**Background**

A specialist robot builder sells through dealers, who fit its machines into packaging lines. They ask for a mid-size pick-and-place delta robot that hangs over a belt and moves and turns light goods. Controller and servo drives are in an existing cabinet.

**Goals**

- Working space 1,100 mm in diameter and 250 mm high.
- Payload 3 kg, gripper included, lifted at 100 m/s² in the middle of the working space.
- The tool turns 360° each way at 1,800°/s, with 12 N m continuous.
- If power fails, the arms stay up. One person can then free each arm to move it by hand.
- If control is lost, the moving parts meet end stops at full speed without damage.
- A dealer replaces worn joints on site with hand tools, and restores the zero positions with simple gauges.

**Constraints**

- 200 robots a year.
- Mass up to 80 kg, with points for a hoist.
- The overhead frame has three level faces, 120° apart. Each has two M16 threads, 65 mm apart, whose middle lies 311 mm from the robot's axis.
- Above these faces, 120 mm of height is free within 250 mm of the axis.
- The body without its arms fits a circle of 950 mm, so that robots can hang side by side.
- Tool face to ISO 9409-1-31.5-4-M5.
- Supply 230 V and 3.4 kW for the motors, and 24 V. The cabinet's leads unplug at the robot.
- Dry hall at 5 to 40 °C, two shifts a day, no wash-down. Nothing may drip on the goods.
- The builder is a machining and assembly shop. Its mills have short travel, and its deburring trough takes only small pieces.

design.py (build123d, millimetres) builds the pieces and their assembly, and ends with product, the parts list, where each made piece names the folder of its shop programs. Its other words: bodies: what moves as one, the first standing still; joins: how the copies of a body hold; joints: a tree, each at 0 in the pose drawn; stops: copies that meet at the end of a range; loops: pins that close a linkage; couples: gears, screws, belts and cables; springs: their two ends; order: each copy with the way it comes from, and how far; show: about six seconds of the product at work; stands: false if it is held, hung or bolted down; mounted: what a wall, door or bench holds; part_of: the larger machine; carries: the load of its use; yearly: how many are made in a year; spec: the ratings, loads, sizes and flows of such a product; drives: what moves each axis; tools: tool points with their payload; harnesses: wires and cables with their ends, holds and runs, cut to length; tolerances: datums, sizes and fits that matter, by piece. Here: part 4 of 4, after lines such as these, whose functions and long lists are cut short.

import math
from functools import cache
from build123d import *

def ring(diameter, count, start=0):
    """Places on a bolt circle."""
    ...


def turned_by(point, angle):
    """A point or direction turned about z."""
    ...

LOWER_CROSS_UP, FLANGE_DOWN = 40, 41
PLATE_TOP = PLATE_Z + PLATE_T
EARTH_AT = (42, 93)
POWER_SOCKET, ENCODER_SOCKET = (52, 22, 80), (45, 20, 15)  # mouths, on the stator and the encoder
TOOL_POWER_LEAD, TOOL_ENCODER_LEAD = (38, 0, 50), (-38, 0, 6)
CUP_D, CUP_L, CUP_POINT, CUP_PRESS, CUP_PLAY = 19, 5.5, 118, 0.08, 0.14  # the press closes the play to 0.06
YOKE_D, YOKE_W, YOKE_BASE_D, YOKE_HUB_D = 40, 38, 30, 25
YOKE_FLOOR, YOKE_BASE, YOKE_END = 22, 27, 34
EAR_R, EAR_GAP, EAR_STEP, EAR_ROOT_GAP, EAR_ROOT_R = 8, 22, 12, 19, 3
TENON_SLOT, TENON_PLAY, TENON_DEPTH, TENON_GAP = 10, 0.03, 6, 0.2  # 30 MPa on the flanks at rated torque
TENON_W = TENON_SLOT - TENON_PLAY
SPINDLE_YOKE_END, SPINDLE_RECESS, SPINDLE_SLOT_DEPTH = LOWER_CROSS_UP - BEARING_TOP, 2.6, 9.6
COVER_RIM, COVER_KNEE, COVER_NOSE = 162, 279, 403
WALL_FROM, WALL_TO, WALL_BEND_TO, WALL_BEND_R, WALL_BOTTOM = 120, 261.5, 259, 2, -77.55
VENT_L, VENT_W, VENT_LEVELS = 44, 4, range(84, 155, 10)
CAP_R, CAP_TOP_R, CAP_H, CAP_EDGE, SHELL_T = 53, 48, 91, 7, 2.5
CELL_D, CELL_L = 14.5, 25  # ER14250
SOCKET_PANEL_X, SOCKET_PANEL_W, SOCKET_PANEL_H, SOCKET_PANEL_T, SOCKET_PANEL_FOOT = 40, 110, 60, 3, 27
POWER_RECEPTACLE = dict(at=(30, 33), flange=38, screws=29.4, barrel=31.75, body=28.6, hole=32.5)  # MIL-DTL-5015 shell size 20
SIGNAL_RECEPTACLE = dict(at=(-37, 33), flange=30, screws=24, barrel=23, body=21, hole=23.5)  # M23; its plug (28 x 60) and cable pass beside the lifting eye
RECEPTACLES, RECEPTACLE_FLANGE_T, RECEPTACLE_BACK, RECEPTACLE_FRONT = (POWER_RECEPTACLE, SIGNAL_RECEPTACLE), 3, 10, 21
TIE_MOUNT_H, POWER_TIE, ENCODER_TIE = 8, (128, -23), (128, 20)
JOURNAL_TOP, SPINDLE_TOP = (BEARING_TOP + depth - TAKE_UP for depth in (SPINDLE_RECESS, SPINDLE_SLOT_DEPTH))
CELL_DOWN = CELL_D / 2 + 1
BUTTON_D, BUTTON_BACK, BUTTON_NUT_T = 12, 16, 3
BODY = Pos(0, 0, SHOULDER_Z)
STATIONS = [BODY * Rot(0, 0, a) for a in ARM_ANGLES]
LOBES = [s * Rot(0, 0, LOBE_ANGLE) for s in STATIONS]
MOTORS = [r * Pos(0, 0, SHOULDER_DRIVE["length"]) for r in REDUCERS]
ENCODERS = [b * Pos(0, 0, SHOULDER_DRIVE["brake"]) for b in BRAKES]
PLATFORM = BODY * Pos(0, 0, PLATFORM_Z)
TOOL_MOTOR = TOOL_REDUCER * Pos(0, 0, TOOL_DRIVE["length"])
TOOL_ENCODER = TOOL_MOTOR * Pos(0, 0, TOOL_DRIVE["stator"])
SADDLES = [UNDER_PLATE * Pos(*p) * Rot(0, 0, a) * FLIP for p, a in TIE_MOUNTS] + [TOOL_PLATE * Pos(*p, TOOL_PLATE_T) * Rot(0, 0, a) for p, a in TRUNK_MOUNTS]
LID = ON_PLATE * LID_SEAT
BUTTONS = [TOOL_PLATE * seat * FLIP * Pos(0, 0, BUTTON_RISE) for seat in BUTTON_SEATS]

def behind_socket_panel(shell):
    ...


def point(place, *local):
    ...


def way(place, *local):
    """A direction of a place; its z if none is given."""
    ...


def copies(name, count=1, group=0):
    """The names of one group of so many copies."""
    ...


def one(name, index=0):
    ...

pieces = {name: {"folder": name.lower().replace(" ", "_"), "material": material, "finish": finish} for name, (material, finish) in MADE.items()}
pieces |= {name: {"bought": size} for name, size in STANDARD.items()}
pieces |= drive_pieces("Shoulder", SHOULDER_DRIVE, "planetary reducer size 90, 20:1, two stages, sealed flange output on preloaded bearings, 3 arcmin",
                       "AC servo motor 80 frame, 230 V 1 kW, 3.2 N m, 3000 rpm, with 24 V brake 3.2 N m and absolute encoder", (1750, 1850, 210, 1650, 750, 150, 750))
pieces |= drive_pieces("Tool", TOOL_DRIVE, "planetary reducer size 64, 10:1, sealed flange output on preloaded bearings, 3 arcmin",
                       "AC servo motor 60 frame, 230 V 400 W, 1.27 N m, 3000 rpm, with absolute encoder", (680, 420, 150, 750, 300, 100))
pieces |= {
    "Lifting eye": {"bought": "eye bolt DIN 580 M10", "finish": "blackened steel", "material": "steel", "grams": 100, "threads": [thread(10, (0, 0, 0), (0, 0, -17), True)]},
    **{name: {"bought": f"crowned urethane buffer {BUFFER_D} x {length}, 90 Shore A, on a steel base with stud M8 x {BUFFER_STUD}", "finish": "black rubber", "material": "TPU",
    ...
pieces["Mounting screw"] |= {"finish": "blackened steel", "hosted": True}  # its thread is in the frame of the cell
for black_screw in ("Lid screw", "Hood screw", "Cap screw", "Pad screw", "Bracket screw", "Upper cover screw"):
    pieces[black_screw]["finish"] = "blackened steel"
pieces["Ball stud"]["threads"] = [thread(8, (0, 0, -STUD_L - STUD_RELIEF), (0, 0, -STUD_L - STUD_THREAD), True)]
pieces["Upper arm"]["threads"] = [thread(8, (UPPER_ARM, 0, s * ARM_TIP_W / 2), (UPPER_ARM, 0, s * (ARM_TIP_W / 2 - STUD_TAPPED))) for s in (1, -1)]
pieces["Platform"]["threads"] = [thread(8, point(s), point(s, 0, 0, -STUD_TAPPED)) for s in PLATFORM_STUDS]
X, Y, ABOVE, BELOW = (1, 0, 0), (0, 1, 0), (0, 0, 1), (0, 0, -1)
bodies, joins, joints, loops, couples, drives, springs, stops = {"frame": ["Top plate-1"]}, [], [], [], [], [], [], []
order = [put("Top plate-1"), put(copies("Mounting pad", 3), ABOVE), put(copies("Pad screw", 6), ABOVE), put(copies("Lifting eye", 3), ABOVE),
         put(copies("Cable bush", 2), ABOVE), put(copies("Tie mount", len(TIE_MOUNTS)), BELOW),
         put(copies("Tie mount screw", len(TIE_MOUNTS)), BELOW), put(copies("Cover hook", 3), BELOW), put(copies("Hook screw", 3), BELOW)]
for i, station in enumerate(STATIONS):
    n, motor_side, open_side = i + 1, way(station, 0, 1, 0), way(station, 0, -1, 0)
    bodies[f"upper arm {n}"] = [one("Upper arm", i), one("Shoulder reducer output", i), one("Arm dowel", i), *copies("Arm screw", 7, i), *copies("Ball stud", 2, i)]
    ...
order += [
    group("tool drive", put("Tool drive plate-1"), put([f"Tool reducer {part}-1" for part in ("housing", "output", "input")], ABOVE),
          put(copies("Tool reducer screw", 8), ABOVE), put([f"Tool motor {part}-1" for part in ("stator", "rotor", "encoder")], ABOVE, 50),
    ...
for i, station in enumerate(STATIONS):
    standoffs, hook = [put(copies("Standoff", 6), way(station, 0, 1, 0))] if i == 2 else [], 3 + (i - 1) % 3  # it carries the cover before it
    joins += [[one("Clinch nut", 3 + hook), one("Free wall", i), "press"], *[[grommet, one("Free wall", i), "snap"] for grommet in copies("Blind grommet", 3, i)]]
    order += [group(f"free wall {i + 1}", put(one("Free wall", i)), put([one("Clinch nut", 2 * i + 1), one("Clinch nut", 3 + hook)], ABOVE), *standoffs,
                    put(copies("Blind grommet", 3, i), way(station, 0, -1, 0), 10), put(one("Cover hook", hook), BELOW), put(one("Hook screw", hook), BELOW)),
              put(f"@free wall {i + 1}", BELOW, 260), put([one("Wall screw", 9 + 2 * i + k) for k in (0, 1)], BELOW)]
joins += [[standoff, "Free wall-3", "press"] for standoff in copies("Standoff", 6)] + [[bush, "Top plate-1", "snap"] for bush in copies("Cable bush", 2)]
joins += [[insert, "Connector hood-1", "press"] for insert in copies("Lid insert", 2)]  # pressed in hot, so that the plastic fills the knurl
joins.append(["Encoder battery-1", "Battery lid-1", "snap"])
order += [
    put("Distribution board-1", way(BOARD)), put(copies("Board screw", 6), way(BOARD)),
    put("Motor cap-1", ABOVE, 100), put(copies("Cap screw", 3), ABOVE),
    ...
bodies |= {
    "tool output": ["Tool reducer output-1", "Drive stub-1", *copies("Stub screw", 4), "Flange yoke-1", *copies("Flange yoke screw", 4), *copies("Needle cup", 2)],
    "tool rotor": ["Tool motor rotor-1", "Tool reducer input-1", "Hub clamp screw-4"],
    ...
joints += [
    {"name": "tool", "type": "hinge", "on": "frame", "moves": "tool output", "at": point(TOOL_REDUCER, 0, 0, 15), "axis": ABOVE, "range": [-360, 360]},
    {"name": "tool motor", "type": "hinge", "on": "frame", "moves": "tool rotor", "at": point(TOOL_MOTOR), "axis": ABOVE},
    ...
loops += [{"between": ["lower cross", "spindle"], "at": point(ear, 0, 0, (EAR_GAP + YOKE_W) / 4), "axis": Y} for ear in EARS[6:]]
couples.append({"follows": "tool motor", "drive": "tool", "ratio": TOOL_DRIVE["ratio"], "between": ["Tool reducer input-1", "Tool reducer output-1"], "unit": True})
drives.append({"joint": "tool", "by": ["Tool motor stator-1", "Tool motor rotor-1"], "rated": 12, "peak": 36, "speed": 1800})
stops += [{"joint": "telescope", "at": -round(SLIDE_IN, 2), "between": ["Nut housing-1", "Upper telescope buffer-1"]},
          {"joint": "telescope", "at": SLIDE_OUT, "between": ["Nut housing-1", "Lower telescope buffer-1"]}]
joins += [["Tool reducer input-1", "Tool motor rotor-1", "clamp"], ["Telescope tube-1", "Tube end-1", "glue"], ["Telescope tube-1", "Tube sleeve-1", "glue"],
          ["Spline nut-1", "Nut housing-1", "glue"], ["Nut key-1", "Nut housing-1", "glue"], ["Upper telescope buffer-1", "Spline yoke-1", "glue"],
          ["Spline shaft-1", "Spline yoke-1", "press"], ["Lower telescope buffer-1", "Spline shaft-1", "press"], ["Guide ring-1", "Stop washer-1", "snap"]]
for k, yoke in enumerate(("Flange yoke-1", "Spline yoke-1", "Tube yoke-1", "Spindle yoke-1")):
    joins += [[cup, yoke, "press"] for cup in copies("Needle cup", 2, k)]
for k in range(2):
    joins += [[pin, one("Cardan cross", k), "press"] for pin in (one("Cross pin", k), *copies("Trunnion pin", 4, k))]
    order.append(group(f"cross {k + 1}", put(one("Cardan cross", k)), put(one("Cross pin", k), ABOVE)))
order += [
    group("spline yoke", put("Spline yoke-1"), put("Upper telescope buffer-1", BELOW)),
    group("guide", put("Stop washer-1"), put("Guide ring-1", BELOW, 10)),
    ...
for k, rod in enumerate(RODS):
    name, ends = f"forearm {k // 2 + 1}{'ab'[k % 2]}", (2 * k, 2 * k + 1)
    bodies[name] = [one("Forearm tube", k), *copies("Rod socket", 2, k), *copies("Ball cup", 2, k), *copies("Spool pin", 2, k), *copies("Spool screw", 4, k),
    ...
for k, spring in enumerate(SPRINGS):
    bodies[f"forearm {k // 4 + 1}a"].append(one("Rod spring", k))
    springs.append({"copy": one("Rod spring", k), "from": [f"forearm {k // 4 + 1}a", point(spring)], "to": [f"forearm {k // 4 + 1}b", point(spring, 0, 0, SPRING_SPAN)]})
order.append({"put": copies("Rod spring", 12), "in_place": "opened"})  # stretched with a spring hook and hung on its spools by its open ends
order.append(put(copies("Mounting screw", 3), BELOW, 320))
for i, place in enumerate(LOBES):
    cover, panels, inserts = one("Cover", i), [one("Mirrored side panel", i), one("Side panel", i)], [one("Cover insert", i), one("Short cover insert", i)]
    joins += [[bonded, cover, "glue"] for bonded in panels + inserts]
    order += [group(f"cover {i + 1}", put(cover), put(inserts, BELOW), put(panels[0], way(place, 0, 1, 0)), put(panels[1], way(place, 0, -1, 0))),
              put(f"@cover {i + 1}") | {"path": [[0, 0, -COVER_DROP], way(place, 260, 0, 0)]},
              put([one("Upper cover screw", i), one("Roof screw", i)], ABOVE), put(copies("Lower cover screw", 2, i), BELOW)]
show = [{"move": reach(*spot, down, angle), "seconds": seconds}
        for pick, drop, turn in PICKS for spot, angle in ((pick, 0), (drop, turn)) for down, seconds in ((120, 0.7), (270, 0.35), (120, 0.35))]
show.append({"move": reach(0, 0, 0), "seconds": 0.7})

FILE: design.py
# ---------------------------------------------------------------- wiring
# Controller, servo drives, 24 V supply and the stop circuit stand in a cabinet of their own. On a stop the drives brake the arms (without power, by
# shorting the windings); then the torque goes, relay contacts open RELEASE, and each brake closes in about 20 ms against a 30 V clamp on the board.
#   230 V three-phase, one drive each: power receptacle -> shoulder motors (5.5 A, M17 plug) and tool motor (2.8 A, plug in its lead); the drives limit the current
#   earth:                             power receptacle -> each motor, and a screw of its own through the socket panel's foot into the plate
#   24 V, 1.2 A, fused 2 A:            signal receptacle -> board J1 -> converter, and through J7 and the release buttons to each brake
#   24 V from the battery pack:        its plug feeds +24V_IN and GND alone; on RELEASE it would free all three arms at once
#   RELEASE, 24 V, 1 A:                fused in the cabinet; signal receptacle -> J1 -> a diode for each brake -> J6 -> the motors' M17 plugs (0.33 A each)
#   5 V, 0.5 A, from the converter:    J2 to J5 -> the four absolute encoders, whose data pairs go on through J1 to their drives
#   3.6 V cell:                        J8 -> 220 ohms and a diode -> J2 to J5, keeps the count of turns
#   screens:                           encoder cables -> J2 to J5 -> J1 -> data cable -> the signal receptacle's shell and earth; nowhere joined to 0 V
# All motors stand on the frame, so no cable moves.
CABINET_PINS = ["SCREEN", *[f"DATA{n}_P" for n in (1, 2, 3, 4)], "GND", "RELEASE", "SCREEN", *[f"DATA{n}_N" for n in (1, 2, 3, 4)], "+24V_IN", "GND"]
BRAKE_PINS = ["BRAKE1", "BRAKE2", "BRAKE3", "GND", "GND", "GND"]
BUTTON_PINS = ["GND", "BRAKE3", "BRAKE2", "BRAKE1", "GND", "+24V", "+24V", "+24V"]  # two ways stay empty, so that the brakes' plug doesn't fit
PHASES = {"U": "brown", "V": "black", "W": "grey"}


def encoder_pins(axis):
    return ["SCREEN", "VBAT", "GND", "+5V", "GND", f"DATA{axis}_P", f"DATA{axis}_N"]


def via(x, y, z):
    return point(BODY, x, y, z)


def on_board(reference):
    return {"board": "Distribution board-1", "ref": reference}


def potted_back(copy, shell, contacts, amps):
    """The back of a receptacle, wired and potted on the bench."""
    back = behind_socket_panel(shell) * Pos(0, 0, -RECEPTACLE_BACK)
    return {"on": copy, "by": "mould", "at": point(back), "out": way(back, *BELOW), "amps": amps, "pins": {str(name): point(back, *p) for name, p in contacts}}

def on_mount(index, bundle):
    return {"tie": one("Tie mount", index), "at": point(SADDLES[index], 0, 0, TIE_MOUNT_H + bundle / 2), "along": way(SADDLES[index], *X)}


def under_roof(index, tie, end):
    """From a saddle into a lobe, low enough for the cover to drop."""
    return [point(LOBES[index], x, tie[1], z) for x, z in ((COVER_RIM, 135), (190, 122), (end, 108))]


def braided(*stations):
    return {"via": list(stations), "cover": "braid"}


TOOL_POWER_PLUG, TOOL_ENCODER_PLUG = ("Mini-Fit 2x2", (92, -44, 122), 75), ("Micro-Fit 2x4", (-34, -60, 140), -40)


def inline(plug, side, mate):
    """One half of a latching plug pair under the plate; the tool drive comes out with its leads."""
    kind, place, heading = plug
    return {"by": kind, "at": via(*place), "out": turned_by((side, 0, 0), heading), "mates": mate}


def encoder_cable(axis, ends=None):
    start, end = ends or (f"plug {axis}", f"encoder {axis}")
    colours = ("drain", "orange", "brown", "red", "black", "blue", "violet")
    return {"kind": "6x0.14 screened twisted-pair cable", "d": 5, "from": start, "to": end,
            "cores": [[name, str(k), str(k), colour, 0.13 if k in (4, 5) else 0.02] for k, (name, colour) in enumerate(zip(encoder_pins(axis), colours), 1)]}


def encoder_ends(axis):
    if axis == 4:
        unit = inline(TOOL_ENCODER_PLUG, 1, "Tool encoder lead.plug")
    else:
        unit = {"on": f"Shoulder motor encoder-{axis}", "by": "M12 8", "at": point(ENCODERS[axis - 1], *ENCODER_SOCKET), "out": ABOVE}
    return {f"plug {axis}": on_board(f"J{axis + 1}") | {"keyed": "a housing colour for each axis"}, f"encoder {axis}": unit}


MOTOR_WIRE, BRAKE_WIRE = "0.75 mm2 600 V ", "AWG22 600 V "
power_wires = [["PE", "cabinet.17", "earth.1", "1.5 mm2 green-yellow"]]
for n in (1, 2, 3, 4):
    power_wires += [[f"{phase}{n}", f"cabinet.{4 * n - 4 + k}", f"motor {n}.{k}", MOTOR_WIRE + colour, 5.5 if n < 4 else 2.8] for k, (phase, colour) in enumerate(PHASES.items(), 1)]
    power_wires.append(["PE", f"cabinet.{4 * n}", f"motor {n}.4", MOTOR_WIRE + "green-yellow"])
SUPPLY_WIRES = {"GND": ("AWG22 blue", 1.1), "RELEASE": ("AWG22 orange", 1), "+24V_IN": ("AWG22 red", 1.2)}
control_wires = [[name, f"cabinet.{k}", f"inlet.{k}", *SUPPLY_WIRES[name]] for k, name in enumerate(CABINET_PINS, 1) if name in SUPPLY_WIRES]
control_wires += [["CELL", "battery.1", "cell.1", "AWG26 red", 0.001], ["GND", "battery.2", "cell.2", "AWG26 black", 0.001]]
data_pins = sorted((name, str(k)) for k, name in enumerate(CABINET_PINS, 1) if name.startswith("DATA"))
data_cable = {"kind": "8x0.14 screened twisted-pair cable", "d": 5.4, "from": "cabinet", "to": "inlet",
              "cores": [["SCREEN", "shell", "1", "drain", 0.02],
                        *[[name, pin, pin, colour, 0.02] for (name, pin), colour in zip(data_pins, ("white", "brown", "green", "yellow", "grey", "pink", "blue", "red"))]]}
button_wires = []
for n in (1, 2, 3):
    power_wires += [[f"BRAKE{n}", f"brakes.{n}", f"motor {n}.5", BRAKE_WIRE + "orange", 0.33], ["GND", f"brakes.{n + 3}", f"motor {n}.6", BRAKE_WIRE + "blue", 0.33]]
    button_wires += [["+24V", f"panel.{9 - n}", f"button {n}.1", "AWG24 red", 0.33], [f"BRAKE{n}", f"button {n}.2", f"panel.{5 - n}", "AWG24 orange", 0.33]]

harnesses = [
    {"name": "Motors", "after": "Receptacle screw-8", "wires": power_wires,
     "ends": {"cabinet": potted_back("Power receptacle-1", POWER_RECEPTACLE, enumerate(ring(19, 12) + ring(8, 5), 1), 13), "brakes": on_board("J6"),
              "earth": {"on": "Earth screw-1", "by": "ring M5", "at": via(*EARTH_AT, PLATE_TOP + SOCKET_PANEL_T + 1), "out": [0, -1, 0], "row": ABOVE},
              **{f"motor {i + 1}": {"on": one("Shoulder motor stator", i), "by": "M17 7", "at": point(place, *POWER_SOCKET), "out": ABOVE} for i, place in enumerate(MOTORS)},
              "motor 4": inline(TOOL_POWER_PLUG, 1, "Tool motor lead.plug")},
     "holds": {"trunk 1": on_mount(8, 12), "trunk 2": on_mount(9, 8.5), **{f"mount {i + 1}": on_mount(i, 8.5) for i in range(3)},
               "fork 1": {"at": via(76, 20, 126), "along": [0.1, -1, -0.15]}, "fork 2": {"at": via(-18, -76, 123), "along": [-1, 0, 0]}},
     "runs": [["cabinet", 150, via(70, 74, 208), via(70, 66, 185), via(70, 66, 163), via(73, 52, 136), "fork 1"],
              ["cabinet", 75, via(56, 76, 212), via(45, 68, 197), "earth"],
              braided("fork 1", 75, "trunk 1", 85, via(16, -73, 122), "fork 2", 80, via(-48, -56, 121), "trunk 2", 165, via(-70, 24, 122), via(-52, 62, 132), "mount 3"),
              braided("fork 2", 85, "mount 1"), braided("fork 1", 80, "mount 2"),
              *[braided(f"mount {i + 1}", 165, *under_roof(i, POWER_TIE, 232), f"motor {i + 1}") for i in range(3)],
              ["fork 1", 60, "motor 4"],
              braided("fork 1", 275, via(100, 0, 105), via(150, 45, 60), via(185, 100, 15), "brakes")]},
    {"name": "Tool motor lead", "after": "Receptacle screw-8", "holds": {},
     "wires": [[f"{phase}4", f"plug.{k}", f"motor.{k}", MOTOR_WIRE + colour, 2.8] for k, (phase, colour) in enumerate(PHASES.items(), 1)]
              + [["PE", "plug.4", "motor.4", MOTOR_WIRE + "green-yellow"]],
     "ends": {"plug": inline(TOOL_POWER_PLUG, -1, "Motors.motor 4"),
              "motor": {"on": "Tool motor stator-1", "by": "lead", "at": point(TOOL_MOTOR, *TOOL_POWER_LEAD), "out": BELOW, "row": Y, "pitch": 3}},
     "runs": [["plug", 195, via(74, -76, 128), via(54, -52, 136), via(46, -10, 140), via(39, 0, 170), "motor"]]},
    {"name": "Tool encoder lead", "after": "Receptacle screw-8", "holds": {}, "cables": [encoder_cable(4, ("plug", "encoder"))],
     "ends": {"plug": inline(TOOL_ENCODER_PLUG, -1, "Encoders.encoder 4"),
              "encoder": {"on": "Tool motor encoder-1", "by": "lead", "at": point(TOOL_ENCODER, *TOOL_ENCODER_LEAD), "out": BELOW}},
     "runs": [["plug", 165, via(-58, -28, 140), via(-44, -3, 156), via(-39, 0, 180), "encoder"]]},
    {"name": "Control", "after": "Receptacle screw-8", "wires": control_wires, "cables": [data_cable],
     "ends": {"cabinet": potted_back("Signal receptacle-1", SIGNAL_RECEPTACLE, [*enumerate(ring(12, 11) + ring(6, 6), 1), ("shell", (0, 8))], 7),
              "inlet": on_board("J1"), "cell": on_board("J8"),
              "battery": {"on": "Encoder battery-1", "by": "JST PH 2", "at": point(LID, 0, 0, -CELL_DOWN - CELL_D / 2 - 4), "out": way(LID, *BELOW), "row": X}},
     "holds": {"fork": {"at": via(20, 67, 179), "along": [0.35, 0, -1]},
               "tie": {"tie": "Drive wall-3", "at": point(STATIONS[2], WALL_FROM - 4.5, -16, VENT_LEVELS[0] + VENT_LEVELS.step / 2), "along": way(STATIONS[2], 0, -1, 0)},
               "tape": {"by": "tape", "on": "Motor cap-1", "at": via(CAP_R - 0.5, 0, 215), "along": Y}},
     "runs": [["cabinet", 60, "fork"],
              ["battery", 150, via(30, -54, 203), via(44, -44, 205), via(76, -36, 215), via(62, -20, 222), "tape", 110, via(46, 40, 215), via(26, 60, 205), "fork"],
              braided("fork", 130, "tie"),
              ["tie", 195, point(STATIONS[2], 116, -75, 92), point(STATIONS[2], 150, -108, 98), point(STATIONS[2], 184, -85, 102), "inlet"],
              ["tie", 115, point(STATIONS[2], 120, -55, 98), point(STATIONS[2], 145, -74, 106), "cell"]]},
    {"name": "Buttons", "after": "@centre panel", "wires": button_wires,
     "ends": {"panel": on_board("J7"), **{f"button {n}": {"on": f"Brake release button-{n}", "by": "lead", "at": point(place, 0, 0, -BUTTON_BACK), "out": way(place, *BELOW),
                                                            "row": way(place, *Y), "pitch": 4} for n, place in enumerate(BUTTONS, 1)}},
     "holds": {"fork": {"at": via(180, 55, -18), "along": Y}},
     "runs": [["button 1", 125, "fork"], ["button 2", 75, "fork"], ["button 3", 40, "fork"], braided("fork", 90, "panel")]},
    {"name": "Encoders", "after": "Receptacle screw-8", "cables": [encoder_cable(n) for n in (1, 3, 4)],
     "ends": encoder_ends(1) | encoder_ends(3) | encoder_ends(4),
     "holds": {"fork": {"at": via(165, 52, 122), "along": [-0.6, -0.5, 0.7]}, "trunk 1": on_mount(5, 10.5), "trunk 2": on_mount(6, 10.5),
               "trunk 3": on_mount(7, 5), "mount 1": on_mount(3, 5), "mount 3": on_mount(4, 5)},
     "runs": [["plug 1", 95, "fork"], ["plug 3", 105, "fork"], ["plug 4", 110, "fork"],
              ["fork", 72, "trunk 1", 150, via(82, -26, 149), "trunk 2"],
              ["trunk 2", 85, "mount 1", 235, *under_roof(0, ENCODER_TIE, 280), "encoder 1"],
              ["trunk 2", 165, via(-50, -66, 148), "trunk 3", 105, "mount 3", 235, *under_roof(2, ENCODER_TIE, 280), "encoder 3"],
              ["trunk 2", 57, "encoder 4"]]},
    {"name": "Encoder 2", "after": "Receptacle screw-8", "cables": [encoder_cable(2)], "ends": encoder_ends(2), "holds": {},
     "runs": [["plug 2", 275, via(230, 62, 100), via(296, 14, 115), "encoder 2"]]},
]

TOOL_POINT = point(PLATFORM, 0, 0, -FLANGE_DOWN)
FLANKS = {"Tube end": (TENON_W, YOKE_END - TENON_DEPTH / 2), "Tube yoke": (TENON_SLOT, YOKE_END - TENON_DEPTH / 2),
          "Tool flange": (TENON_W, (JOURNAL_TOP + SPINDLE_TOP) / 2), "Spindle yoke": (TENON_SLOT, SPINDLE_YOKE_END - SPINDLE_SLOT_DEPTH / 2)}
tolerances = {name: {"features": [{"at": [side * width / 2, width / 2, z], "place": 0.006} for side in (1, -1)]} for name, (width, z) in FLANKS.items()}
for end in ("Flange", "Spline", "Tube", "Spindle"):  # the ears are 10 R6
    tolerances.setdefault(f"{end} yoke", {"features": []})["features"] += [{"at": [side * (EAR_GAP + YOKE_W) / 4, 0, 0], "size": [-0.005, 0.004]} for side in (1, -1)]
tolerances["Ball cup"] = {"features": [{"at": [(CUP_D + CUP_PRESS) / 2, 0, CUP_L / 2], "size": [-0.02, 0.02]}]}  # its seat is held as closely, with gauge balls
product = {
    "name": "Four-axis pick-and-place delta robot",
    "yearly": 200,
    "pieces": pieces, "bodies": bodies, "joins": joins, "joints": joints, "loops": loops, "couples": couples, "springs": springs, "drives": drives,
    "stops": stops,
    "tolerances": tolerances,
    "tools": [{"on": "Tool flange-1", "at": TOOL_POINT, "payload_kg": 3}],
    "carries": [{"on": ["Tool flange-1"], "newtons": 30}],
    "harnesses": harnesses, "order": order, "show": show,
    "stands": False, "mounted": copies("Mounting pad", 3),
    "part_of": "picking cell with an overhead frame",
    "spec": {"grams": 70000,
             "volts": 230, "watts": 3400, "mates": [["Tool flange-1", "PCD 31.5"]],
             "loads": [{"on": "Tool flange-1", "newtons": 330, "way": BELOW, "at": TOOL_POINT},  # 3 kg lifted at 100 m/s2 in the middle of the working space; the drives give it 53 m/s2 in any place and direction
                       {"joint": "tool", "newton_metres": 12}, {"joint": "shoulder 1", "newton_metres": 60}]},
}
